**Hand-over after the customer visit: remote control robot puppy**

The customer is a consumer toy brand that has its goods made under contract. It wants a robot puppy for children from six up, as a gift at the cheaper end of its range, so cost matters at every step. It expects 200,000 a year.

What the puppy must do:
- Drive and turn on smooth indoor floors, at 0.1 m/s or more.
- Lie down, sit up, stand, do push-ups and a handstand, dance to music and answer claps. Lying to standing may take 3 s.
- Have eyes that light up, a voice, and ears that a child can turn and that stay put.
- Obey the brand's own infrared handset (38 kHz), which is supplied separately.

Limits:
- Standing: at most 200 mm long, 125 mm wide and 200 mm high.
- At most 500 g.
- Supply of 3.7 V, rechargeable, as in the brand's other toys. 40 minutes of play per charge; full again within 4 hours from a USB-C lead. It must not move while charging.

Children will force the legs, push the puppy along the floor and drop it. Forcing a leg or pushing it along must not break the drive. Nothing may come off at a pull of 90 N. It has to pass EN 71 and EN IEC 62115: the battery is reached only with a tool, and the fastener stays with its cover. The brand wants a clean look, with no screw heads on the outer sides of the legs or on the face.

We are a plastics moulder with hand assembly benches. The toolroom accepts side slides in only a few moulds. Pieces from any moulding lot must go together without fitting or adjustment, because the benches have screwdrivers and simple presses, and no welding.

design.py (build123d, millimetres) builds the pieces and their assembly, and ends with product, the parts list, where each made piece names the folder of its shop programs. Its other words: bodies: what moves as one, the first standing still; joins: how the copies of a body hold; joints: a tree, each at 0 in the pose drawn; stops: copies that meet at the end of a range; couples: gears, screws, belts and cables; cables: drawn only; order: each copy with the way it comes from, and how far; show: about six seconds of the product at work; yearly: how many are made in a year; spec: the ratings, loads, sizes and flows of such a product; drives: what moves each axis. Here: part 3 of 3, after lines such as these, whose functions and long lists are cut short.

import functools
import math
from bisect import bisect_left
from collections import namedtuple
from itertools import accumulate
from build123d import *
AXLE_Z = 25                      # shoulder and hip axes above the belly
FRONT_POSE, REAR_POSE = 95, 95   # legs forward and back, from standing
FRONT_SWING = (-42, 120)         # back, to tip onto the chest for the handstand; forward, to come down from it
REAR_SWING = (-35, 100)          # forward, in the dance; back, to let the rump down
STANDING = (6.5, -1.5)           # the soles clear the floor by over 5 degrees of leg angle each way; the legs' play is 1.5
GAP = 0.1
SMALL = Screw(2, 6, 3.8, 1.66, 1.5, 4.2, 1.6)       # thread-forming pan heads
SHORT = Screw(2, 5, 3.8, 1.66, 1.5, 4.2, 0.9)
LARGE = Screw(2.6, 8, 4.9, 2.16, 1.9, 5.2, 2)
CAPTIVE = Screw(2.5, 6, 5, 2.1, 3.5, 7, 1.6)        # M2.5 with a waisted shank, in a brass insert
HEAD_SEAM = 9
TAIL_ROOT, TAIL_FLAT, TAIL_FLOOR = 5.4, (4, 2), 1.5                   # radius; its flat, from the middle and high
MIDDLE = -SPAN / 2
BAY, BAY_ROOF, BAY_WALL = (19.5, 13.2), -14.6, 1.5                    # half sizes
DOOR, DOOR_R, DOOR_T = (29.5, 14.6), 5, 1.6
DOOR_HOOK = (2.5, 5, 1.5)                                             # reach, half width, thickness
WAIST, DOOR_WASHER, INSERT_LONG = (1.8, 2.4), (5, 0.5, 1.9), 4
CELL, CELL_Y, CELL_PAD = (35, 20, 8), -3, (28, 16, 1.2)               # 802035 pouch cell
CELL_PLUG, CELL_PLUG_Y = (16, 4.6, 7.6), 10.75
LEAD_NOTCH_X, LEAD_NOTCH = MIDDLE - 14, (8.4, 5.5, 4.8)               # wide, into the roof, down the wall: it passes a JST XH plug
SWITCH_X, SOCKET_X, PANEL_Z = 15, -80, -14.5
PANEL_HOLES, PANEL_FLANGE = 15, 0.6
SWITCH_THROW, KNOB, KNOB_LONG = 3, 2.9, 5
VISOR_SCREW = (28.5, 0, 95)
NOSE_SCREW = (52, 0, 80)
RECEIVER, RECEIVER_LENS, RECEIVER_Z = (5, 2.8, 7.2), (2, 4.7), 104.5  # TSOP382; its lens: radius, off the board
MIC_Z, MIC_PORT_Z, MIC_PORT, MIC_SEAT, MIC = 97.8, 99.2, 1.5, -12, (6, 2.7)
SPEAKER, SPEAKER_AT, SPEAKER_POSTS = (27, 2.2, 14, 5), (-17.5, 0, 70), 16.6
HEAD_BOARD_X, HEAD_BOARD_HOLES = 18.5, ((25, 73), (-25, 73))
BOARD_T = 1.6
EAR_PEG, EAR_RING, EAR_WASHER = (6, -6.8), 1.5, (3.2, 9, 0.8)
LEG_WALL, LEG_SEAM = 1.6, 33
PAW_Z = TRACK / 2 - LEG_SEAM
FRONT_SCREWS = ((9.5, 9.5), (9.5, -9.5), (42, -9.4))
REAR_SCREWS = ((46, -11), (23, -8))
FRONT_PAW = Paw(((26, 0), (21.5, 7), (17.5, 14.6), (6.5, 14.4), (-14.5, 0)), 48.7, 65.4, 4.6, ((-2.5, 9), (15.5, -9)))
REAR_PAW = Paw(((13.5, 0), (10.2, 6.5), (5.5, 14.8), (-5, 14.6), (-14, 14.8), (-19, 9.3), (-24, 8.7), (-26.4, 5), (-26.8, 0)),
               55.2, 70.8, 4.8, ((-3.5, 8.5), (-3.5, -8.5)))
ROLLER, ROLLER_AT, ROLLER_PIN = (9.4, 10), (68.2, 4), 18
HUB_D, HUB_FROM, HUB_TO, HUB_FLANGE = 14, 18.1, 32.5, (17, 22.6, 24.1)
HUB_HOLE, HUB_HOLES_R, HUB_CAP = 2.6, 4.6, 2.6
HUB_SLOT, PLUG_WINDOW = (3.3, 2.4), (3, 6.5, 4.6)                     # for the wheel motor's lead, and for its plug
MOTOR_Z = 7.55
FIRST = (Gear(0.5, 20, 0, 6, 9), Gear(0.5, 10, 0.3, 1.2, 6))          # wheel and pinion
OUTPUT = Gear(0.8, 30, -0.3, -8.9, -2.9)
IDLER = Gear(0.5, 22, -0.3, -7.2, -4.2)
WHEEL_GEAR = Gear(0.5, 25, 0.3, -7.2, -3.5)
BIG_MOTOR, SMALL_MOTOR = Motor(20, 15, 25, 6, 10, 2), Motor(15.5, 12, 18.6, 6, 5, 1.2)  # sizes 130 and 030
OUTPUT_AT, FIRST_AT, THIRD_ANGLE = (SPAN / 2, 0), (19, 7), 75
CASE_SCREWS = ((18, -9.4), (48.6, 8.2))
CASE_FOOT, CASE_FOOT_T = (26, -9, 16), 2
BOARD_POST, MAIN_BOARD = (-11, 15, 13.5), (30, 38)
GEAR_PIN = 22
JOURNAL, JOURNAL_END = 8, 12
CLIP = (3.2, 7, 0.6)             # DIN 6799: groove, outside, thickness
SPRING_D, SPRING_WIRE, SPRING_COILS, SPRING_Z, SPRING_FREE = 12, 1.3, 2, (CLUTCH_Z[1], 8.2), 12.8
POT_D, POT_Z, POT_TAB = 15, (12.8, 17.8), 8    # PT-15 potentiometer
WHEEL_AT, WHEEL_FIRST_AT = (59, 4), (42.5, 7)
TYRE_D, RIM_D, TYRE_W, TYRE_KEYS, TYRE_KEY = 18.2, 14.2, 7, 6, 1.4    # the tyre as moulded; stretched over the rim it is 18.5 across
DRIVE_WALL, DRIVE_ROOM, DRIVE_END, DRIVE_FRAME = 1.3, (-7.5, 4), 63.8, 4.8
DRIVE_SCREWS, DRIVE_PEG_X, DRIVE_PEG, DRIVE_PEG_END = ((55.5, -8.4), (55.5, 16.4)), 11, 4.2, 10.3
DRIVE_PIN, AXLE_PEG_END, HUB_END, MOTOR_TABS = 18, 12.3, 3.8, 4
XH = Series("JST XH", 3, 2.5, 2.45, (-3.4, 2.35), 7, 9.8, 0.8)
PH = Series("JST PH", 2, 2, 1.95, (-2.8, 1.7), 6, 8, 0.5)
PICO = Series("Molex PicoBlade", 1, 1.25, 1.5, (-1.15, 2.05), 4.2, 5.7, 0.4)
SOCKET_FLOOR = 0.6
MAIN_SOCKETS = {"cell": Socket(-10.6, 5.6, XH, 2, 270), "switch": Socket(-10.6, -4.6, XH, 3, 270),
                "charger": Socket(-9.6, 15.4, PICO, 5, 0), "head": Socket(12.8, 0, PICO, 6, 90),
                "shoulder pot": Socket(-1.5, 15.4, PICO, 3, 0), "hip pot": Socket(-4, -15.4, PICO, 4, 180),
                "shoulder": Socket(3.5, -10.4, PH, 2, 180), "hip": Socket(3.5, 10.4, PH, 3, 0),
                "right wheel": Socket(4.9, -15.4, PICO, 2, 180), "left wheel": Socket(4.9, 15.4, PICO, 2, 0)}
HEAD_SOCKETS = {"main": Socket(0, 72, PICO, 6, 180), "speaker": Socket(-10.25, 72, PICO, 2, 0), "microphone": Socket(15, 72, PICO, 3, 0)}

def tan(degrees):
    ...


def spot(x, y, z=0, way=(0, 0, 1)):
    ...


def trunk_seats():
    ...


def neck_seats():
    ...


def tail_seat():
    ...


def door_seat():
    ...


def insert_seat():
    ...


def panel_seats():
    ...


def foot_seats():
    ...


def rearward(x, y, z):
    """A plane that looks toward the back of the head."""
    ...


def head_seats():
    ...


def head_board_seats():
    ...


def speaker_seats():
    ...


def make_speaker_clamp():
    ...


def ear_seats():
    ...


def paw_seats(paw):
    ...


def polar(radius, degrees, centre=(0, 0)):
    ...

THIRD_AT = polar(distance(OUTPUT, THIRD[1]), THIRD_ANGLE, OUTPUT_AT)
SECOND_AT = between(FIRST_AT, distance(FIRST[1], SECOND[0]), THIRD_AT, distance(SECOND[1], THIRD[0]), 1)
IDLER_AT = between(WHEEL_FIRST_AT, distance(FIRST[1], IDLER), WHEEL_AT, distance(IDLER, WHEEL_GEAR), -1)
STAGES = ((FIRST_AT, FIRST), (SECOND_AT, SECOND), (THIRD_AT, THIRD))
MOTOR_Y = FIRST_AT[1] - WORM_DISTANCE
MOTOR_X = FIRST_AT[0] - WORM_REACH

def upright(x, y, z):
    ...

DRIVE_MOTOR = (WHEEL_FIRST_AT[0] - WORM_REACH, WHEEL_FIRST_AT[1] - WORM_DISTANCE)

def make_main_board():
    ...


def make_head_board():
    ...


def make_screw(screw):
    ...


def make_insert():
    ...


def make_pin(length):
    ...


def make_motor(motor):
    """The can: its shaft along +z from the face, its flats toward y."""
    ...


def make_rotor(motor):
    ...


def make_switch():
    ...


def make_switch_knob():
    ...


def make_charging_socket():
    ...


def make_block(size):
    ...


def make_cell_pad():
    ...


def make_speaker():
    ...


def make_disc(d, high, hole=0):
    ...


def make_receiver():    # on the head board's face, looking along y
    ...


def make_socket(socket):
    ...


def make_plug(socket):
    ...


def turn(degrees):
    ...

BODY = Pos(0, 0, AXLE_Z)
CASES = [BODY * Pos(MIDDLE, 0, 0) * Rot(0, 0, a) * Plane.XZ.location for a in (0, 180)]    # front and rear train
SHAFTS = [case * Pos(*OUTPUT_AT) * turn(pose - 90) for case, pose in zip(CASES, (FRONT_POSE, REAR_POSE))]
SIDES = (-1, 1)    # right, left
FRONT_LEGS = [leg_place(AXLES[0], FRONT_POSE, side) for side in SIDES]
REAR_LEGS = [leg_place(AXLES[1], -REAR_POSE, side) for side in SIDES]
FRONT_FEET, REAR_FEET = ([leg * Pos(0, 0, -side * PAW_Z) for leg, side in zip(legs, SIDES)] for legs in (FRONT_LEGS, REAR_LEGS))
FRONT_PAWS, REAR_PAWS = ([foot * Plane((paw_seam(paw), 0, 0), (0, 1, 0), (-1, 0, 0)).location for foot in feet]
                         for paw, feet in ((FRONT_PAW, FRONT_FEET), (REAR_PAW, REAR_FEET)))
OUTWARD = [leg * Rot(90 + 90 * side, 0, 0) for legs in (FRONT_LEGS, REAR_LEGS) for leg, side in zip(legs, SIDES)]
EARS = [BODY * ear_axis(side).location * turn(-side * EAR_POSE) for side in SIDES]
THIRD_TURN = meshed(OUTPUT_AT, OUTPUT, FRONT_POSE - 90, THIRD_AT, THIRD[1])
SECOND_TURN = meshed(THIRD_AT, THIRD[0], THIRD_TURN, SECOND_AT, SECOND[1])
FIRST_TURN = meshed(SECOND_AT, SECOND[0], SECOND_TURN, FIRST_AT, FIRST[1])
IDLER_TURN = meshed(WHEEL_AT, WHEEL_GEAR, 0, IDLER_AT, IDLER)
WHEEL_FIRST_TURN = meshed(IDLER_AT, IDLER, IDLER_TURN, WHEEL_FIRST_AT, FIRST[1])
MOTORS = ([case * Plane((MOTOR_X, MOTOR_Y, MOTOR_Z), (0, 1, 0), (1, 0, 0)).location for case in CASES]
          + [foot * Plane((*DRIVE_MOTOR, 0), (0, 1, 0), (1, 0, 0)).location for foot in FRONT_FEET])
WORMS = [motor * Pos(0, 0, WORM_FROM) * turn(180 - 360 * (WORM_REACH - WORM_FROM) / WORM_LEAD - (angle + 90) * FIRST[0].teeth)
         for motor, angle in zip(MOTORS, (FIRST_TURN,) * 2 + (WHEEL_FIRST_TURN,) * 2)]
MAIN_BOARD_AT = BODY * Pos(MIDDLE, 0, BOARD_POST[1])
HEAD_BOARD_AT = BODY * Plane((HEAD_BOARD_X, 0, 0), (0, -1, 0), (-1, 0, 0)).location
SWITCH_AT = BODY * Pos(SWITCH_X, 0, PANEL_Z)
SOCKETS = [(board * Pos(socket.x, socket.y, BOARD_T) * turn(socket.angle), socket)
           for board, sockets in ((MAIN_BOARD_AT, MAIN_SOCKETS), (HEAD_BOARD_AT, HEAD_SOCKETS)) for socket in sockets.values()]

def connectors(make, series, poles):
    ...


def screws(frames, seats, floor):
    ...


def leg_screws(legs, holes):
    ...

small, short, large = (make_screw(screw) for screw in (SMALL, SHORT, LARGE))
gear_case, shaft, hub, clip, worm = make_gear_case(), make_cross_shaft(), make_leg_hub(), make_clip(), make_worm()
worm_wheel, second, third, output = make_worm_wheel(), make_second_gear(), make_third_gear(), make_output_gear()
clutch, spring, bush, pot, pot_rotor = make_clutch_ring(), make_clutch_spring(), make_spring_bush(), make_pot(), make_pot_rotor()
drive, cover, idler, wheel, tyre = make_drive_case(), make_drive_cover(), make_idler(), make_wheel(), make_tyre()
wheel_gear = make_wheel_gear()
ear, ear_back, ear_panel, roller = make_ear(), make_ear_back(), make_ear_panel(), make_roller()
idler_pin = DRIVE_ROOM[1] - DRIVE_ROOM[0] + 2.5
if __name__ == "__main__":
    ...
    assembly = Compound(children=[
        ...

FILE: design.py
        *[at * Pos(*ROLLER_AT) * roller for at in REAR_FEET],  # Roller
        *[at * Pos(*ROLLER_AT, -ROLLER_PIN / 2) * make_pin(ROLLER_PIN) for at in REAR_FEET],  # Roller pin
        *[at * Pos(0, 0, -LEG_SEAM) * hub for at in OUTWARD],  # Leg hub
        *[at * gear_case for at in CASES],  # Gear case
        *[at * make_motor(BIG_MOTOR) for at in MOTORS[:2]],  # Leg motor
        *[at * make_rotor(BIG_MOTOR) for at in MOTORS[:2]],  # Leg motor rotor
        *[at * make_motor(SMALL_MOTOR) for at in MOTORS[2:]],  # Wheel motor
        *[at * make_rotor(SMALL_MOTOR) for at in MOTORS[2:]],  # Wheel motor rotor
        *[at * worm for at in WORMS],  # Worm
        *[at * Pos(*FIRST_AT) * turn(FIRST_TURN) * worm_wheel for at in CASES],  # Worm wheel
        *[at * Pos(*WHEEL_FIRST_AT, -MOTOR_Z) * turn(WHEEL_FIRST_TURN) * worm_wheel for at in FRONT_FEET],  # Worm wheel
        *[at * Pos(*SECOND_AT) * turn(SECOND_TURN) * second for at in CASES],  # Second gear
        *[at * Pos(*THIRD_AT) * turn(THIRD_TURN) * third for at in CASES],  # Third gear
        *[at * Pos(*centre, -GEAR_PIN / 2) * make_pin(GEAR_PIN) for at in CASES for centre, _ in STAGES],  # Gear pin
        *[at * shaft for at in SHAFTS],  # Cross shaft
        *[at * output for at in SHAFTS],  # Output gear
        *[at * clutch for at in SHAFTS],  # Clutch ring
        *[at * Pos(0, 0, SPRING_Z[0]) * spring for at in SHAFTS],  # Clutch spring
        *[at * bush for at in SHAFTS],  # Spring bush
        *[at * Pos(0, 0, z) * clip for at in SHAFTS for z in (-JOURNAL_END - CLIP[2], JOURNAL_END)],  # Clip
        *[at * Pos(*OUTPUT_AT) * Rot(0, 180, 0) * pot for at in CASES],  # Potentiometer
        *[at * Rot(180, 0, 0) * pot_rotor for at in SHAFTS],  # Potentiometer rotor
        *[at * drive for at in FRONT_FEET],  # Drive case
        *[at * cover for at in FRONT_FEET],  # Drive cover
        *[at * Pos(*IDLER_AT) * turn(IDLER_TURN) * idler for at in FRONT_FEET],  # Idler
        *[at * Pos(*WHEEL_AT) * wheel_gear for at in FRONT_FEET],  # Wheel gear
        *[at * Pos(*WHEEL_AT) * wheel for at in FRONT_FEET],  # Wheel
        *[at * Pos(*WHEEL_AT) * tyre for at in FRONT_FEET],  # Tyre
        *[at * Pos(*centre, -DRIVE_PIN / 2) * make_pin(DRIVE_PIN) for at in FRONT_FEET for centre in (WHEEL_FIRST_AT, WHEEL_AT)],  # Drive pin
        *[at * Pos(*IDLER_AT, DRIVE_ROOM[0] - 1.25) * make_pin(idler_pin) for at in FRONT_FEET],  # Idler pin
        MAIN_BOARD_AT * make_main_board(),  # Main board-1
        HEAD_BOARD_AT * make_head_board(),  # Head board-1
        HEAD_BOARD_AT * Pos(0, RECEIVER_Z, BOARD_T) * make_receiver(),  # Receiver-1
        *connectors(make_socket, XH, 2),  # XH 2-pole socket
        *connectors(make_plug, XH, 2),  # XH 2-pole plug
        *connectors(make_socket, XH, 3),  # XH 3-pole socket
        *connectors(make_plug, XH, 3),  # XH 3-pole plug
        *connectors(make_socket, PH, 2),  # PH 2-pole socket
        *connectors(make_plug, PH, 2),  # PH 2-pole plug
        *connectors(make_socket, PH, 3),  # PH 3-pole socket
        *connectors(make_plug, PH, 3),  # PH 3-pole plug
        *connectors(make_socket, PICO, 2),  # PicoBlade 2-pole socket
        *connectors(make_plug, PICO, 2),  # PicoBlade 2-pole plug
        *connectors(make_socket, PICO, 3),  # PicoBlade 3-pole socket
        *connectors(make_plug, PICO, 3),  # PicoBlade 3-pole plug
        *connectors(make_socket, PICO, 4),  # PicoBlade 4-pole socket
        *connectors(make_plug, PICO, 4),  # PicoBlade 4-pole plug
        *connectors(make_socket, PICO, 5),  # PicoBlade 5-pole socket
        *connectors(make_plug, PICO, 5),  # PicoBlade 5-pole plug
        *connectors(make_socket, PICO, 6),  # PicoBlade 6-pole socket
        *connectors(make_plug, PICO, 6),  # PicoBlade 6-pole plug
        BODY * Pos(MIDDLE, CELL_Y, DOOR_T - AXLE_Z) * make_block(CELL),  # Cell-1
        BODY * Pos(MIDDLE, CELL_Y, BAY_ROOF) * make_cell_pad(),  # Cell pad-1
        BODY * Pos(MIDDLE, CELL_PLUG_Y, DOOR_T - AXLE_Z) * make_block(CELL_PLUG),  # Cell plug-1
        SWITCH_AT * make_switch(),  # Switch-1
        SWITCH_AT * Pos(0, -SWITCH_THROW / 2, 0) * make_switch_knob(),  # Switch knob-1
        BODY * Pos(SOCKET_X, 0, PANEL_Z) * make_charging_socket(),  # Charging socket-1
        BODY * Pos(SPEAKER_AT) * Rot(0, 90, 0) * make_speaker(),  # Speaker-1
        BODY * Plane(speaker_seats()[0].origin + (0, SPEAKER_POSTS, 0), (0, 1, 0), (1, 0, 0)).location * make_speaker_clamp(),  # Speaker clamp-1
        BODY * Pos(MIC_SEAT, 0, MIC_Z) * Rot(0, 90, 0) * make_disc(*MIC),  # Microphone-1
        *[at * large for at in screws([BODY], trunk_seats(), LARGE.floor)],  # Trunk screw
        *[at * large for at in screws([BODY], neck_seats(), LARGE.floor)],  # Neck screw
        *[at * large for at in screws([BODY], foot_seats(), CASE_FOOT_T)],  # Foot screw
        *[at * large for at in screws(CASES, [spot(*at) for at in CASE_SCREWS], LARGE.floor)],  # Case screw
        *[at * large for at in screws(OUTWARD, [Plane.XY], HUB_TO - LEG_SEAM + HUB_CAP)],  # Hub screw
        *[at * large for at in screws(EARS, [spot(0, 0, EAR_PEG[1], (0, 0, -1))], EAR_WASHER[2])],  # Pivot screw
        *[at * short for at in screws(EARS, ear_seats(), SHORT.floor)],  # Ear screw
        *[at * short for at in screws([BODY], panel_seats(), PANEL_FLANGE)],  # Panel screw
        BODY * tail_seat().offset(TAIL_FLOOR).location * large,  # Tail screw-1
        BODY * door_seat().offset(CAPTIVE.floor).location * make_screw(CAPTIVE),  # Door screw-1
        BODY * insert_seat().offset(GAP).location * make_disc(*DOOR_WASHER),  # Door washer-1
        BODY * insert_seat().location * make_insert(),  # Door insert-1
        *[at * small for at in screws([BODY], head_seats(), SMALL.floor)],  # Head screw
        *[at * small for at in screws([BODY], [rearward(*VISOR_SCREW), rearward(*NOSE_SCREW)], SMALL.floor)],  # Face screw
        *[at * small for at in screws([BODY], speaker_seats(), SMALL.floor)],  # Speaker screw
        *[at * small for at in screws([BODY], head_board_seats(), BOARD_T) + screws(CASES, [upright(*BOARD_POST)], BOARD_T)],  # Board screw
        *[at * small for at in leg_screws(FRONT_LEGS, FRONT_SCREWS) + leg_screws(REAR_LEGS, REAR_SCREWS)],  # Leg screw
        *[at * small for at in screws(FRONT_PAWS, paw_seats(FRONT_PAW), SMALL.floor) + screws(REAR_PAWS, paw_seats(REAR_PAW), SMALL.floor)],  # Paw screw
        *[at * small for at in screws(FRONT_FEET, [spot(*at) for at in DRIVE_SCREWS], SMALL.floor)],  # Drive screw
    ])


# ================================================================ product
def point(place, *at):
    return list((place * Pos(*at or (0, 0, 0))).position)


def way(place, *along):
    return list(Vector(point(place, *along or (0, 0, 1))) - Vector(point(place)))


def named(name, *numbers):
    return [f"{name}-{k}" for k in numbers]


def made(material, finish, *names):
    return {name: {"folder": name.lower().replace(" ", "_"), "material": material, "finish": finish} for name in names}


def bought(what, *names, **facts):
    return {name: {"bought": what, **facts} for name in names}


def hinge(name, on, place, at=(), **more):
    return {"name": name, "type": "hinge", "on": on, "moves": name, "at": point(place, *at), "axis": way(place), **more}


def mesh(follows, drive, own_teeth, other_teeth, own, other):
    return {"follows": follows, "drive": drive, "ratio": -other_teeth / own_teeth, "between": [own, other]}


def put(names, place, *along, travel=30):
    return {"put": [names] if isinstance(names, str) else names, "from": way(place, *along), "travel": travel}


def kind(socket):
    return f"{socket.series.name.split()[-1]} {socket.poles}-pole"


def copies(part, places=SOCKETS):
    """The copies' names of these sockets, or of their plugs."""
    return [f"{kind(socket)} {part}-{sum(kind(other) == kind(socket) for _, other in SOCKETS[:k])}"
            for k, (at, socket) in enumerate(SOCKETS, 1) if any(at is place for place, _ in places)]


ON_MAIN, ON_HEAD = SOCKETS[:len(MAIN_SOCKETS)], SOCKETS[len(MAIN_SOCKETS):]
WHITE, BLACK, BLUE, NATURAL = "#f4f4f6 plastic", "#141414 plastic", "#089ed6 plastic", "#e9e4d4 plastic"
HANDS, PAIRS = ("Right", "Left"), ("shoulder", "hip")
LEG_SHELLS = [f"{hand} {end} {half}" for end in ("front", "rear") for hand in HANDS for half in ("outer", "inner")]
LEG_MOTOR = "130-size DC motor 3.7 V 1.2 W, 11500 rpm free, 3.9 mN m and 1.5 A at stall, knurled shaft, with 100 nF"
WHEEL_MOTOR = "030-size DC motor 3.7 V 0.7 W, 13000 rpm free, 2.1 mN m and 0.9 A at stall, knurled shaft, with 100 nF"
POT = "PT-15 hollow-shaft potentiometer 10k, endless, rotor keyed for a 4 mm hexagon with a master flat"
SWITCH = "slide switch 6 V 3 A, change-over, panel mount"
pieces = {
    **made("ABS", WHITE, "Belly shell", "Back shell", "Battery door", "Neck", "Face shell", "Skull shell", *LEG_SHELLS),
    **made("ABS", BLACK, "Visor", "Nose", "Ear", "Ear back", "Front paw", "Front sole", "Rear paw", "Rear sole", "Drive case", "Drive cover"),
    **made("ABS", BLUE, "Collar", "Ear panel"),
    **made("ABS", "#c9cbc8 plastic", "Gear case", "Speaker clamp"),
    **made("PC", "#62c2f5 plastic", "Right eye", "Left eye"),
    **made("PC", "#cdd2e2 plastic", "Forehead window"),
    **made("TPU", "black rubber", "Tail"),
    **made("rubber NR", "black rubber", "Tyre"),
    **made("acetal (POM)", NATURAL, "Worm", "Second gear", "Output gear", "Spring bush", "Leg hub", "Idler", "Wheel"),
    **made("acetal (POM)", BLACK, "Roller"),
    **made("PA6", "#d9cf9f plastic", "Worm wheel", "Third gear", "Clutch ring", "Wheel gear"),
    **made("free-cutting steel 11SMnPb30", "zinc steel", "Cross shaft"),
    **made("spring steel", "steel", "Clutch spring"),
    **made("FR4", "green", "Main board", "Head board"),
    **bought(LEG_MOTOR, "Leg motor", finish="zinc steel", material="steel", grams=12),
    **bought(LEG_MOTOR, "Leg motor rotor", finish="steel", material="steel", grams=6),
    **bought(WHEEL_MOTOR, "Wheel motor", finish="zinc steel", material="steel", grams=7.5),
    **bought(WHEEL_MOTOR, "Wheel motor rotor", finish="steel", material="steel", grams=3.5),
    **bought(POT, "Potentiometer", finish="#30343a plastic", material="plastic", grams=1.2),
    **bought(POT, "Potentiometer rotor", finish=NATURAL, material="plastic", grams=0.3),
    **bought(SWITCH, "Switch", finish="zinc steel", material="steel", grams=1),
    **bought(SWITCH, "Switch knob", finish=BLACK, material="plastic", grams=0.2),
    **bought("USB-C charging socket 5 V, panel mount, with CC resistors", "Charging socket", finish="steel", material="steel", grams=1.2),
    **bought("lithium-ion pouch cell 802035, 3.7 V 500 mAh 10 C, with protection and thermistor", "Cell", finish="aluminium", material="aluminium", grams=12),
    **bought("self-adhesive EVA foam pad 28 x 16 x 1.2", "Cell pad", finish="black rubber", material="foam", grams=0.1),
    **bought("keyed 2-pole wire-to-wire plug pair, 3 A", "Cell plug", finish="#c0281e plastic", material="PA6", grams=0.6),
    **{f"{kind(socket)} {part}": {"bought": f"{socket.series.name} {socket.poles}-pole {what}, keyed, {socket.series.amps} A", "finish": NATURAL,
                                  "material": "PA6", "grams": round(0.02 * socket.poles * socket.series.pitch ** 2, 2)}
       for _, socket in SOCKETS for part, what in (("socket", "upright header"), ("plug", "crimp plug"))},
    **bought("infrared receiver TSOP38238, 38 kHz, 2.5 to 5.5 V", "Receiver", finish=BLACK, material="plastic", grams=0.3),

    **bought("speaker 27 mm, 8 ohm 0.5 W", "Speaker", finish="zinc steel", material="steel", grams=6),
    **bought("electret microphone 6 x 2.7", "Microphone", finish="aluminium", material="aluminium", grams=0.3),
    **bought(f"ORING {EAR_PEG[0]}x{EAR_RING}", "Ear friction ring"),
    **bought("wide washer DIN 9021, 3.2 x 9", "Ear washer", finish="zinc steel", material="steel", grams=0.35),
    **bought(f"DIN6799 {CLIP[0]}", "Clip"),
    **bought(f"ISO2338 2x{GEAR_PIN}", "Gear pin"),
    **bought(f"ISO2338 2x{DRIVE_PIN}", "Drive pin"),
    **bought("ISO2338 2x14", "Idler pin"),
    **bought(f"ISO2338 2x{ROLLER_PIN}", "Roller pin"),
    **bought("TAPPING 2.6x8", "Trunk screw", "Neck screw", "Foot screw", "Case screw", "Hub screw", "Pivot screw", "Tail screw"),
    **bought("TAPPING 2x5", "Ear screw", "Panel screw"),
    **bought("captive pan head screw M2.5 x 6, waisted shank", "Door screw", finish="zinc steel", material="steel", grams=0.4,
             threads=[{"male": True, "d": CAPTIVE.d, "pitch": 0.45, "from": [0, 0, -WAIST[1]], "to": [0, 0, -CAPTIVE.length]}]),
    **bought("nylon retaining washer for an M2.5 captive screw, 5 x 0.5", "Door washer", finish=NATURAL, material="PA6", grams=0.01, flexible=True),
    **bought(f"INSERT M{CAPTIVE.d}x{INSERT_LONG}", "Door insert"),
    **bought("TAPPING 2x6", "Head screw", "Face screw", "Speaker screw", "Leg screw", "Paw screw", "Drive screw", "Board screw"),
}

bodies, joints, couples, drives, joins = {"trunk": ["Belly shell-1"]}, [], [], [], []
LEG_SPEED, WHEEL_SPEED = 75, 840    # degrees a second, at the rated torque
ON_SHAFT = ("Cross shaft", "Output gear", "Clutch ring", "Clutch spring", "Spring bush", "Potentiometer rotor")
for k, (pair, case, pose, swing) in enumerate(zip(PAIRS, CASES, (FRONT_POSE, REAR_POSE), (FRONT_SWING, REAR_SWING)), 1):
    two, four = (2 * k - 1, 2 * k), range(4 * k - 3, 4 * k + 1)
    bodies[pair] = [f"{name}-{k}" for name in ON_SHAFT] + [f"{name}-1" for name in LEG_SHELLS[4 * k - 4:4 * k]]
    bodies[pair] += named("Clip", *two) + named("Leg hub", *two) + named("Hub screw", *two) + named("Paw screw", *four)
    joints.append(hinge(pair, "trunk", case, OUTPUT_AT, range=[end - pose for end in swing]))
    before, copy, teeth = pair, f"Output gear-{k}", OUTPUT.teeth
    for name, (centre, (big, little)) in zip(("Third gear", "Second gear", "Worm wheel"), STAGES[::-1]):
        joint = f"{pair} {name.lower()}"
        bodies[joint] = named(name, k)
        joints.append(hinge(joint, "trunk", case, centre))
        couples.append(mesh(joint, before, little.teeth, teeth, f"{name}-{k}", copy))
        before, copy, teeth = joint, f"{name}-{k}", big.teeth
    bodies[f"{pair} motor"] = [f"Leg motor rotor-{k}", f"Worm-{k}"]
    joints.append(hinge(f"{pair} motor", "trunk", MOTORS[k - 1]))
    couples.append(mesh(f"{pair} motor", before, 1, teeth, f"Worm-{k}", copy))
    # 1.6 mN m at 6800 rpm and 0.7 A, through 540:1 at 29%; the clutch slips at the peak, and the motor would stall at 0.6 N m
    drives.append({"joint": pair, "by": [f"Leg motor-{k}", f"Leg motor rotor-{k}"], "rated": 0.25, "peak": 0.4, "speed": LEG_SPEED})
    joins += [[f"Worm-{k}", f"Leg motor rotor-{k}", "press"], [f"Spring bush-{k}", f"Cross shaft-{k}", "press"]]
    joins += [[hub_, f"Cross shaft-{k}", "press"] for hub_ in named("Leg hub", *two)]

bodies["shoulder"] += [c for name in ("Front paw", "Front sole", "Drive case", "Drive cover", "Wheel motor", "Idler pin") for c in named(name, 1, 2)]
bodies["shoulder"] += named("Drive pin", 1, 2, 3, 4) + named("Drive screw", 1, 2, 3, 4) + named("Leg screw", *range(1, 7))
bodies["hip"] += [c for name in ("Rear paw", "Rear sole", "Roller pin") for c in named(name, 1, 2)] + named("Leg screw", *range(7, 11))
for k, hand in enumerate(("right", "left"), 1):
    foot = FRONT_FEET[k - 1]
    wheel_, idler_, first, motor_ = (f"{hand} {name}" for name in ("wheel", "idler", "worm wheel", "wheel motor"))
    bodies |= {wheel_: [f"Wheel gear-{k}", f"Wheel-{k}", f"Tyre-{k}"], idler_: [f"Idler-{k}"], first: [f"Worm wheel-{k + 2}"],
               motor_: [f"Wheel motor rotor-{k}", f"Worm-{k + 2}"], f"{hand} roller": [f"Roller-{k}"],
               f"{hand} ear": [f"{name}-{k}" for name in ("Ear", "Ear back", "Ear panel", "Ear washer", "Pivot screw", "Ear friction ring")]
               + named("Ear screw", 2 * k - 1, 2 * k)}
    joints += [hinge(wheel_, "shoulder", foot, WHEEL_AT), hinge(idler_, "shoulder", foot, IDLER_AT), hinge(first, "shoulder", foot, WHEEL_FIRST_AT),
               hinge(motor_, "shoulder", MOTORS[k + 1]), hinge(f"{hand} roller", "hip", REAR_FEET[k - 1], ROLLER_AT),
               hinge(f"{hand} ear", "trunk", EARS[k - 1], holds_by=[f"Ear friction ring-{k}", "Skull shell-1"])]
    couples += [mesh(idler_, wheel_, IDLER.teeth, WHEEL_GEAR.teeth, f"Idler-{k}", f"Wheel gear-{k}"),
                mesh(first, idler_, FIRST[1].teeth, IDLER.teeth, f"Worm wheel-{k + 2}", f"Idler-{k}"),
                mesh(motor_, first, 1, FIRST[0].teeth, f"Worm-{k + 2}", f"Worm wheel-{k + 2}")]
    # 1 mN m at 7000 rpm and 0.46 A, through 50:1 at 31%: 0.13 m/s, and 0.2 m/s on a level floor
    drives.append({"joint": wheel_, "by": [f"Wheel motor-{k}", f"Wheel motor rotor-{k}"], "rated": 0.015, "peak": 0.03, "speed": WHEEL_SPEED})
    joins.append([f"Worm-{k + 2}", f"Wheel motor rotor-{k}", "press"])
bodies["switch"] = ["Switch knob-1"]
joints.append({"name": "switch", "type": "slide", "on": "trunk", "moves": "switch", "at": point(SWITCH_AT), "axis": [0, 1, 0],
               "range": [0, SWITCH_THROW], "holds_by": ["Switch knob-1", "Switch-1"]})
joins += [["Door insert-1", "Belly shell-1", "press"], ["Microphone-1", "Skull shell-1", "glue"], ["Cell pad-1", "Belly shell-1", "glue"]]
joins += [[part, "Main board-1", "solder"] for part in copies("socket", ON_MAIN)]
joins += [[part, "Head board-1", "solder"] for part in copies("socket", ON_HEAD) + ["Receiver-1"]]
joins += [[plug, socket, "press"] for plug, socket in zip(copies("plug"), copies("socket"))]
stops = [{"joint": "switch", "at": at, "between": ["Switch knob-1", "Switch-1"]} for at in (0, SWITCH_THROW)]

# ---------------------------------------------------------------- order of assembly
UP, DOWN, FORWARD, BACKWARD = (0, 0, 1), (0, 0, -1), (1, 0, 0), (-1, 0, 0)
order = []


def group(name, *steps):
    order.append({"group": name, "steps": list(steps)})


for k, motor_ in enumerate(MOTORS, 1):
    size, n = ("Leg", k) if k < 3 else ("Wheel", k - 2)
    group(f"motor {k}", {"put": [f"{size} motor-{n}", f"{size} motor rotor-{n}"]}, put(f"Worm-{k}", motor_))
for k, at in enumerate(SHAFTS, 1):
    group(f"shaft {k}", {"put": [f"Cross shaft-{k}"]}, put(f"Clip-{2 * k - 1}", at, *BACKWARD, travel=8),
          *(put(f"{name}-{k}", at, travel=45) for name in ON_SHAFT[1:5]), put(f"Clip-{2 * k}", at, *BACKWARD, travel=8))
# Teeth, journals, and the clutch's dogs and keys get a grease for plastics as they go in.
group("lid", {"put": ["Gear case-2"]}, put("@motor 2", CASES[0], travel=50))
group("gearbox", {"put": ["Gear case-1"]}, put(named("Gear pin", *range(1, 7)), CASES[1]),
      *(put(name, CASES[1], travel=50) for name in ("Worm wheel-1", "@motor 1", "Second gear-1", "Third gear-1", "@shaft 1", "@shaft 2",
                                                    "Third gear-2", "Second gear-2", "Worm wheel-2", "@lid")),
      *(put(named("Case screw", 2 * k - 1, 2 * k), CASES[k - 1]) for k in (1, 2)),
      *(put([f"Potentiometer-{k}", f"Potentiometer rotor-{k}"], CASES[2 - k]) for k in (1, 2)))
for k, hand in enumerate(HANDS, 1):
    foot, two = FRONT_FEET[k - 1], (2 * k - 1, 2 * k)
    group(f"wheel {k}", {"put": [f"Wheel-{k}"]}, put(f"Tyre-{k}", foot))
    group(f"front foot {k}", {"put": [f"Drive case-{k}"]}, put(named("Drive pin", *two) + [f"Idler pin-{k}"], foot),
          *(put(name, foot) for name in (f"Idler-{k}", f"Wheel gear-{k}", f"@wheel {k}", f"Worm wheel-{k + 2}", f"@motor {k + 2}", f"Drive cover-{k}",
                                         named("Drive screw", *two))),
          put(f"Front paw-{k}", foot, *BACKWARD, travel=60), put(f"Front sole-{k}", foot, *FORWARD), put(named("Paw screw", *two), foot, *FORWARD))
    foot = REAR_FEET[k - 1]
    group(f"roller {k}", {"put": [f"Roller-{k}"]}, put(f"Roller pin-{k}", foot))
    group(f"rear foot {k}", {"put": [f"Rear sole-{k}"]}, put(f"@roller {k}", foot, *BACKWARD), put(f"Rear paw-{k}", foot, *BACKWARD),
          put(named("Paw screw", 2 * k + 3, 2 * k + 4), foot, *FORWARD))
    for end, n, fixings in (("front", k, range(3 * k - 2, 3 * k + 1)), ("rear", k + 2, (2 * k + 5, 2 * k + 6))):
        out = OUTWARD[n - 1]
        # A front foot's plug goes through the inner shell's window, and its lead lies in the hub's open slot.
        group(f"leg {n}", {"put": [f"{hand} {end} inner-1"]}, put(f"@{end} foot {k}", out, travel=40),
              put(f"Leg hub-{n}", out, *DOWN), put(f"Hub screw-{n}", out), put(f"{hand} {end} outer-1", out), put(named("Leg screw", *fixings), out, *DOWN))
    at = EARS[k - 1]
    group(f"ear {k}", {"put": [f"Ear back-{k}"]}, put(f"Ear-{k}", at), put(f"Ear panel-{k}", at), put(named("Ear screw", *two), at, *DOWN))
group("chassis", {"put": ["@gearbox"]}, *(put(f"@leg {n}", out) for n, out in enumerate(OUTWARD, 1)))
group("main board", {"put": ["Main board-1"]}, put(copies("socket", ON_MAIN), MAIN_BOARD_AT))
group("head board", {"put": ["Head board-1"]}, put(copies("socket", ON_HEAD) + ["Receiver-1"], HEAD_BOARD_AT))
group("face", {"put": ["Face shell-1"]}, put(["Right eye-1", "Left eye-1"], BODY, *FORWARD), put("Visor-1", BODY, *FORWARD),
      put("Nose-1", BODY, *FORWARD), put(named("Face screw", 1, 2), BODY, *BACKWARD, travel=60), put("Forehead window-1", BODY, *BACKWARD),
      put("@head board", BODY, *BACKWARD), put(named("Board screw", 1, 2), BODY, *BACKWARD), put(copies("plug", ON_HEAD), BODY, *BACKWARD))
group("skull", {"put": ["Skull shell-1"]}, put(["Speaker-1", "Microphone-1"], BODY, *FORWARD, travel=40), put("Speaker clamp-1", BODY, *FORWARD),
      put(named("Speaker screw", 1, 2), BODY, *FORWARD),
      *(step for k, at in enumerate(EARS, 1) for step in
        (put(f"@ear {k}", at), *(put(f"{name}-{k}", at, *DOWN, travel=50) for name in ("Ear friction ring", "Ear washer", "Pivot screw")))))
group("head", {"put": ["@face"]}, put("Neck-1", BODY, *BACKWARD), put("@skull", BODY, *BACKWARD, travel=60),
      put(named("Head screw", 1, 2, 3, 4), BODY, *BACKWARD, travel=50))
group("top", {"put": ["Back shell-1"]}, put("Tail-1", BODY), put("Tail screw-1", BODY, *DOWN, travel=45), put("Collar-1", BODY, travel=45), put("@head", BODY),
      put(named("Neck screw", 1, 2), BODY, *DOWN, travel=45))
door_swing = {"at": point(BODY, MIDDLE - DOOR[0], 0, DOOR_T / 4 - AXLE_Z), "axis": [0, 1, 0], "angle": 8}
order += [{"put": ["Belly shell-1"]}, put("Door insert-1", BODY, *DOWN), put(["Switch-1", "Switch knob-1"], BODY), put("Charging socket-1", BODY),
          put(named("Panel screw", 1, 2, 3, 4), BODY), put("@chassis", BODY, travel=60), put(named("Foot screw", 1, 2), BODY, travel=45),
          put("@main board", BODY), put(named("Board screw", 3, 4), BODY), put(copies("plug", ON_MAIN), BODY),
          put("@top", BODY, travel=60), put(named("Trunk screw", 1, 2, 3, 4), BODY, *DOWN, travel=45),
          put("Cell pad-1", BODY, *DOWN), put(["Cell-1", "Cell plug-1"], BODY, *DOWN), put("Door washer-1", BODY, *DOWN),
          {"put": ["Battery door-1"], "turn": door_swing, "path": [[DOOR_HOOK[0], 0, 0], [0, 0, -30]]},
          put("Door screw-1", BODY, *DOWN)]    # it winds through its washer, which then keeps it in the door

# ---------------------------------------------------------------- wiring
# Rails: 3.7 V from the 500 mAh cell, through its plug, a 2 A resettable fuse and the slide switch, which cuts all drives:
#   0.75 A mean, 1.6 A in a trick, 3 A for the moment in which both leg motors start; the rail then dips to 2.6 V from a cell at 3.5 V.
#   Logic, 3.5 V and 5 mA: from that rail through a Schottky diode into 100 uF, for the PY32F002A (1.7 to 5.5 V), the drivers and the potentiometers.
#   5 V, 0.18 A from the USB-C socket to the MCP73831, which charges the cell; the cell's own protection board reads its thermistor.
#   The switch lays the cell on the rail (on) or on the charger (off), three wires: the dog cannot run while it is being charged.
# Shoulder and hip motors (1.7 A stall on a full cell): a DRV8837 each (1.8 A, interlocked, with current and heat trips), JST PH plugs (2 A), two wires each.
#   The controller stops a leg whose potentiometer has stood still for 0.5 s.
# Wheel motors (0.9 A stall): a DRV8837 each over a 0.1 ohm shunt, PicoBlade plugs (1 A), two wires each through the front hubs.
#   The controller stops a wheel that has drawn over 0.5 A for 0.5 s. The worms hold, so there is no brake.
# Shoulder and hip potentiometers: ADC inputs, three wires each.
# Head board (eye LEDs, infrared receiver, microphone amplifier, voice chip): six wires through the neck; two each to speaker and microphone.
THIN, MEDIUM, THICK, BEND = 0.7, 0.8, 1, 3.3    # wire diameters, and the bend radius in diameters
COLOURS = ("red", "black", "yellow", "green", "white", "blue")
cables = []


def run(on, d, corners):
    """A wire's way along straight lines, with the corners rounded."""
    corners = [Vector(*corner) for corner in corners]
    ways = [(b - a).normalized() for a, b in zip(corners, corners[1:])]
    stops = [(corners[0], ways[0])]
    for corner, before, after in zip(corners[1:], ways, ways[1:]):
        reach = BEND * d * tan(before.get_angle(after) / 2)
        stops += [(corner - before * reach, before), (corner + after * reach, after)]
    stops.append((corners[-1], ways[-1]))
    kept = [stop for stop, last in zip(stops, [None, *stops]) if not last or (stop[0] - last[0]).dot(stop[1]) > 0.3]
    return [[on, list(at), list(along)] for at, along in kept]


def wire(k, d, through):
    cables.append({"d": d, "finish": f"{COLOURS[k]} plastic", "through": through})


def in_trunk(k, d, corners):
    wire(k, d, run("trunk", d, [point(BODY, *corner) for corner in corners]))


def pole(socket, k):
    return polar((k - (socket.poles - 1) / 2) * socket.series.pitch, socket.angle, socket[:2])


def main_plug(name, k, high):
    """From that far above a plug on the main board, down through it to the socket's pin."""
    socket = MAIN_SOCKETS[name]
    (x, y), face = pole(socket, k), BOARD_POST[1] + BOARD_T
    return [(MIDDLE + x, y, face + socket.series.mated + high), (MIDDLE + x, y, face + SOCKET_FLOOR / 2)]


def head_plug(name, k, back):
    y, z = pole(HEAD_SOCKETS[name], k)
    return [(back, -y, z), (HEAD_BOARD_X - BOARD_T - SOCKET_FLOOR / 2, -y, z)]


def turned_about(corners, turned_):
    """The front train's way, for the rear train."""
    return [(2 * MIDDLE - x, -y, z) if turned_ else (x, y, z) for x, y, z in corners]


for k, s in enumerate((-1, 1)):
    z, x = -18 + 0.6 * s, LEAD_NOTCH_X + 0.7 * s
    in_trunk(k, THICK, [(MIDDLE + 15 + 0.6 * s, CELL_Y + CELL[1] / 2 - 0.5, z), (MIDDLE + 13.5 + 0.6 * s, CELL_PLUG_Y, z), (MIDDLE + CELL_PLUG[0] / 2, CELL_PLUG_Y, z)])
    in_trunk(k, THICK, [(MIDDLE - CELL_PLUG[0] / 2, CELL_PLUG_Y, z), (x, CELL_PLUG_Y, z), (x, 19.6, z + 1), (x, 19.8, 19.6), (x - 2, 13, 28.2),
                        *main_plug("cell", 1 - k, 3.2)])
    in_trunk(k, THIN, [(SOCKET_X - 1.5, 2 * s, PANEL_Z + 4), (SOCKET_X - 2.5, 2 * s, -2.5 - 0.5 * s), (SOCKET_X - 2.5, 14.5 + 0.5 * s, 1),
                       (-57, 14.5 + 0.8 * s, 23), *main_plug("charger", 4 - 4 * k, 2.4)])
    in_trunk(k, THIN, [(SPEAKER_AT[0] + 2.5, -2 * s, SPEAKER_AT[2] - 11), (-7, -2 * s, SPEAKER_AT[2] - 11),    # loops, so that the head opens
                       (-3, 15, 49 + s), (4, 22 - s, 62), *head_plug("speaker", k, 7)])
    in_trunk(k, THIN, [(MIC_SEAT + MIC[1], -1.2 * s, MIC_Z), (-3, -1.2 * s, MIC_Z), (-3 + s, -17, 86), (s, -19, 57 + s), (7 - s, -17, 57 + s),
                       *head_plug("microphone", 2 * k, 7 - s)])
    for rear, pair in enumerate(PAIRS):
        tab = (MIDDLE + MOTOR_X + 2.5 - BIG_MOTOR.length, -MOTOR_Z - BIG_MOTOR.flats / 2 - 2, MOTOR_Y + s * MOTOR_TABS)
        x = tab[0] + 0.6 * s
        over_edge = [tab, (x, -20.2, tab[2] + 2.5), (x, -20, 19.6), (x, -11.3 + 0.5 * s, 19.8), (x - 1, -11 + 0.5 * s, 27)]
        in_trunk(k, MEDIUM, turned_about(over_edge, rear) + main_plug(pair, (MAIN_SOCKETS[pair].poles - 1) * k, 2.6))
    for leg, side, name in zip(FRONT_LEGS, SIDES, ("right wheel", "left wheel")):
        y, tab, slot = 0.55 * s, DRIVE_MOTOR[1] + s * MOTOR_TABS, -sum(PLUG_WINDOW[:2]) / 2
        in_leg = [(DRIVE_MOTOR[0] - SMALL_MOTOR.length - 3, tab, PAW_Z), (10, tab, PAW_Z), (5, 0.8 * tab, 7), (slot, y, 7), (slot, y, 20.3 - LEG_SEAM),
                  (slot - 3.5, y, 20.3 - LEG_SEAM)]
        loop = [(-12.5 + y, side * 20.4, -1 - y), (-13 + y, side * 20.6, -10 - y), (-19.5 - y, side * 20.6, -10 - y), (-19.5 - y, side * 20.6, 17),
                (-22 - y, side * (16.6 + y), 23.6), *main_plug(name, k, 2.2)]    # slack for the whole swing
        wire(k, THIN, run("shoulder", THIN, [point(leg, x, y, -side * z) for x, y, z in in_leg]) + run("trunk", THIN, [point(BODY, *at) for at in loop]))
for k, s in enumerate((-1, 0, 1)):    # the switch's tabs: charger, cell, rail
    x, y = SWITCH_X + 1.5 + 1.1 * s, -14.6 - 1.2 * s
    in_trunk((2, 0, 4)[k], THICK, [(SWITCH_X, SWITCH_THROW * s, PANEL_Z + 8), (x, SWITCH_THROW * s, -2), (x, y, 1.2), (-10, y, 24.5),
                                   (-22, -6 - 1.3 * s, 27.6), (-38, -5.7 - 1.4 * s, 29), *main_plug("switch", k, 3.2)])
for k in range(3):
    for rear, pair in enumerate(PAIRS):
        s = k - 1
        from_pot = [(2.5 * s, POT_Z[0] + 1.2, 12), (2.5 * s, POT_Z[0] + 1.2, 17 + s), (-14, 13.4 - 0.8 * s, 24), (-26, 13.4 - 0.8 * s, 25.4)]
        in_trunk((0, 2, 1)[k], THIN, turned_about(from_pot[:4 - rear], rear) + main_plug(f"{pair} pot", 2 - k, 2.4))
for k in range(6):    # the loop lets the back and head be lifted 60 mm with the plug in
    y = pole(MAIN_SOCKETS["head"], k)[1]
    in_trunk(k, THIN, [*main_plug("head", k, 2.8)[::-1], (-28, y, 22.5), (-39, y, 22.5), (-39, y, 28.5), (HEAD_SEAM, y, 29), (HEAD_SEAM, y, 48),
                       (5, y, 58), *head_plug("main", k, 5)])

# ---------------------------------------------------------------- show
def legs(front, rear, seconds):
    """The front legs forward and the rear legs back, from standing."""
    return {"move": {"shoulder": front - FRONT_POSE, "hip": rear - REAR_POSE}, "seconds": seconds}


def drive_on(degrees):
    rollers = round(degrees * TYRE_D / ROLLER[0])
    turns = {"right wheel": -degrees, "left wheel": -degrees, "right roller": -rollers, "left roller": -rollers}
    return {"move": turns, "seconds": round(degrees / WHEEL_SPEED + 0.05, 1)}


show = [{"move": {"switch": SWITCH_THROW}, "seconds": 0.2}, {"light": True, "seconds": 0.2},
        legs(STANDING[0], REAR_POSE, 1.2),                  # it sits up, with its rump down and its rear legs behind it
        legs(*STANDING, 1.3),                               # it stands
        drive_on(540),
        legs(35, 30, 0.4), legs(*STANDING, 0.5),            # a push-up
        legs(FRONT_SWING[0], STANDING[1], 0.7),             # at 30 degrees it tips over its toes onto its chest
        legs(FRONT_POSE, REAR_POSE, 1.8)]                   # and rises into the handstand, on tyres and muzzle

product = {
    "name": "Remote-controlled stunt puppy",
    "yearly": 200000,
    "pieces": pieces,
    "bodies": bodies,
    "joins": joins,
    "joints": joints,
    "stops": stops,
    "couples": couples,
    "drives": drives,
    "cables": cables,
    "order": order,
    "show": show,
    "spec": {"grams": 420, "volts": 3.7, "run_hours": 0.67},
}
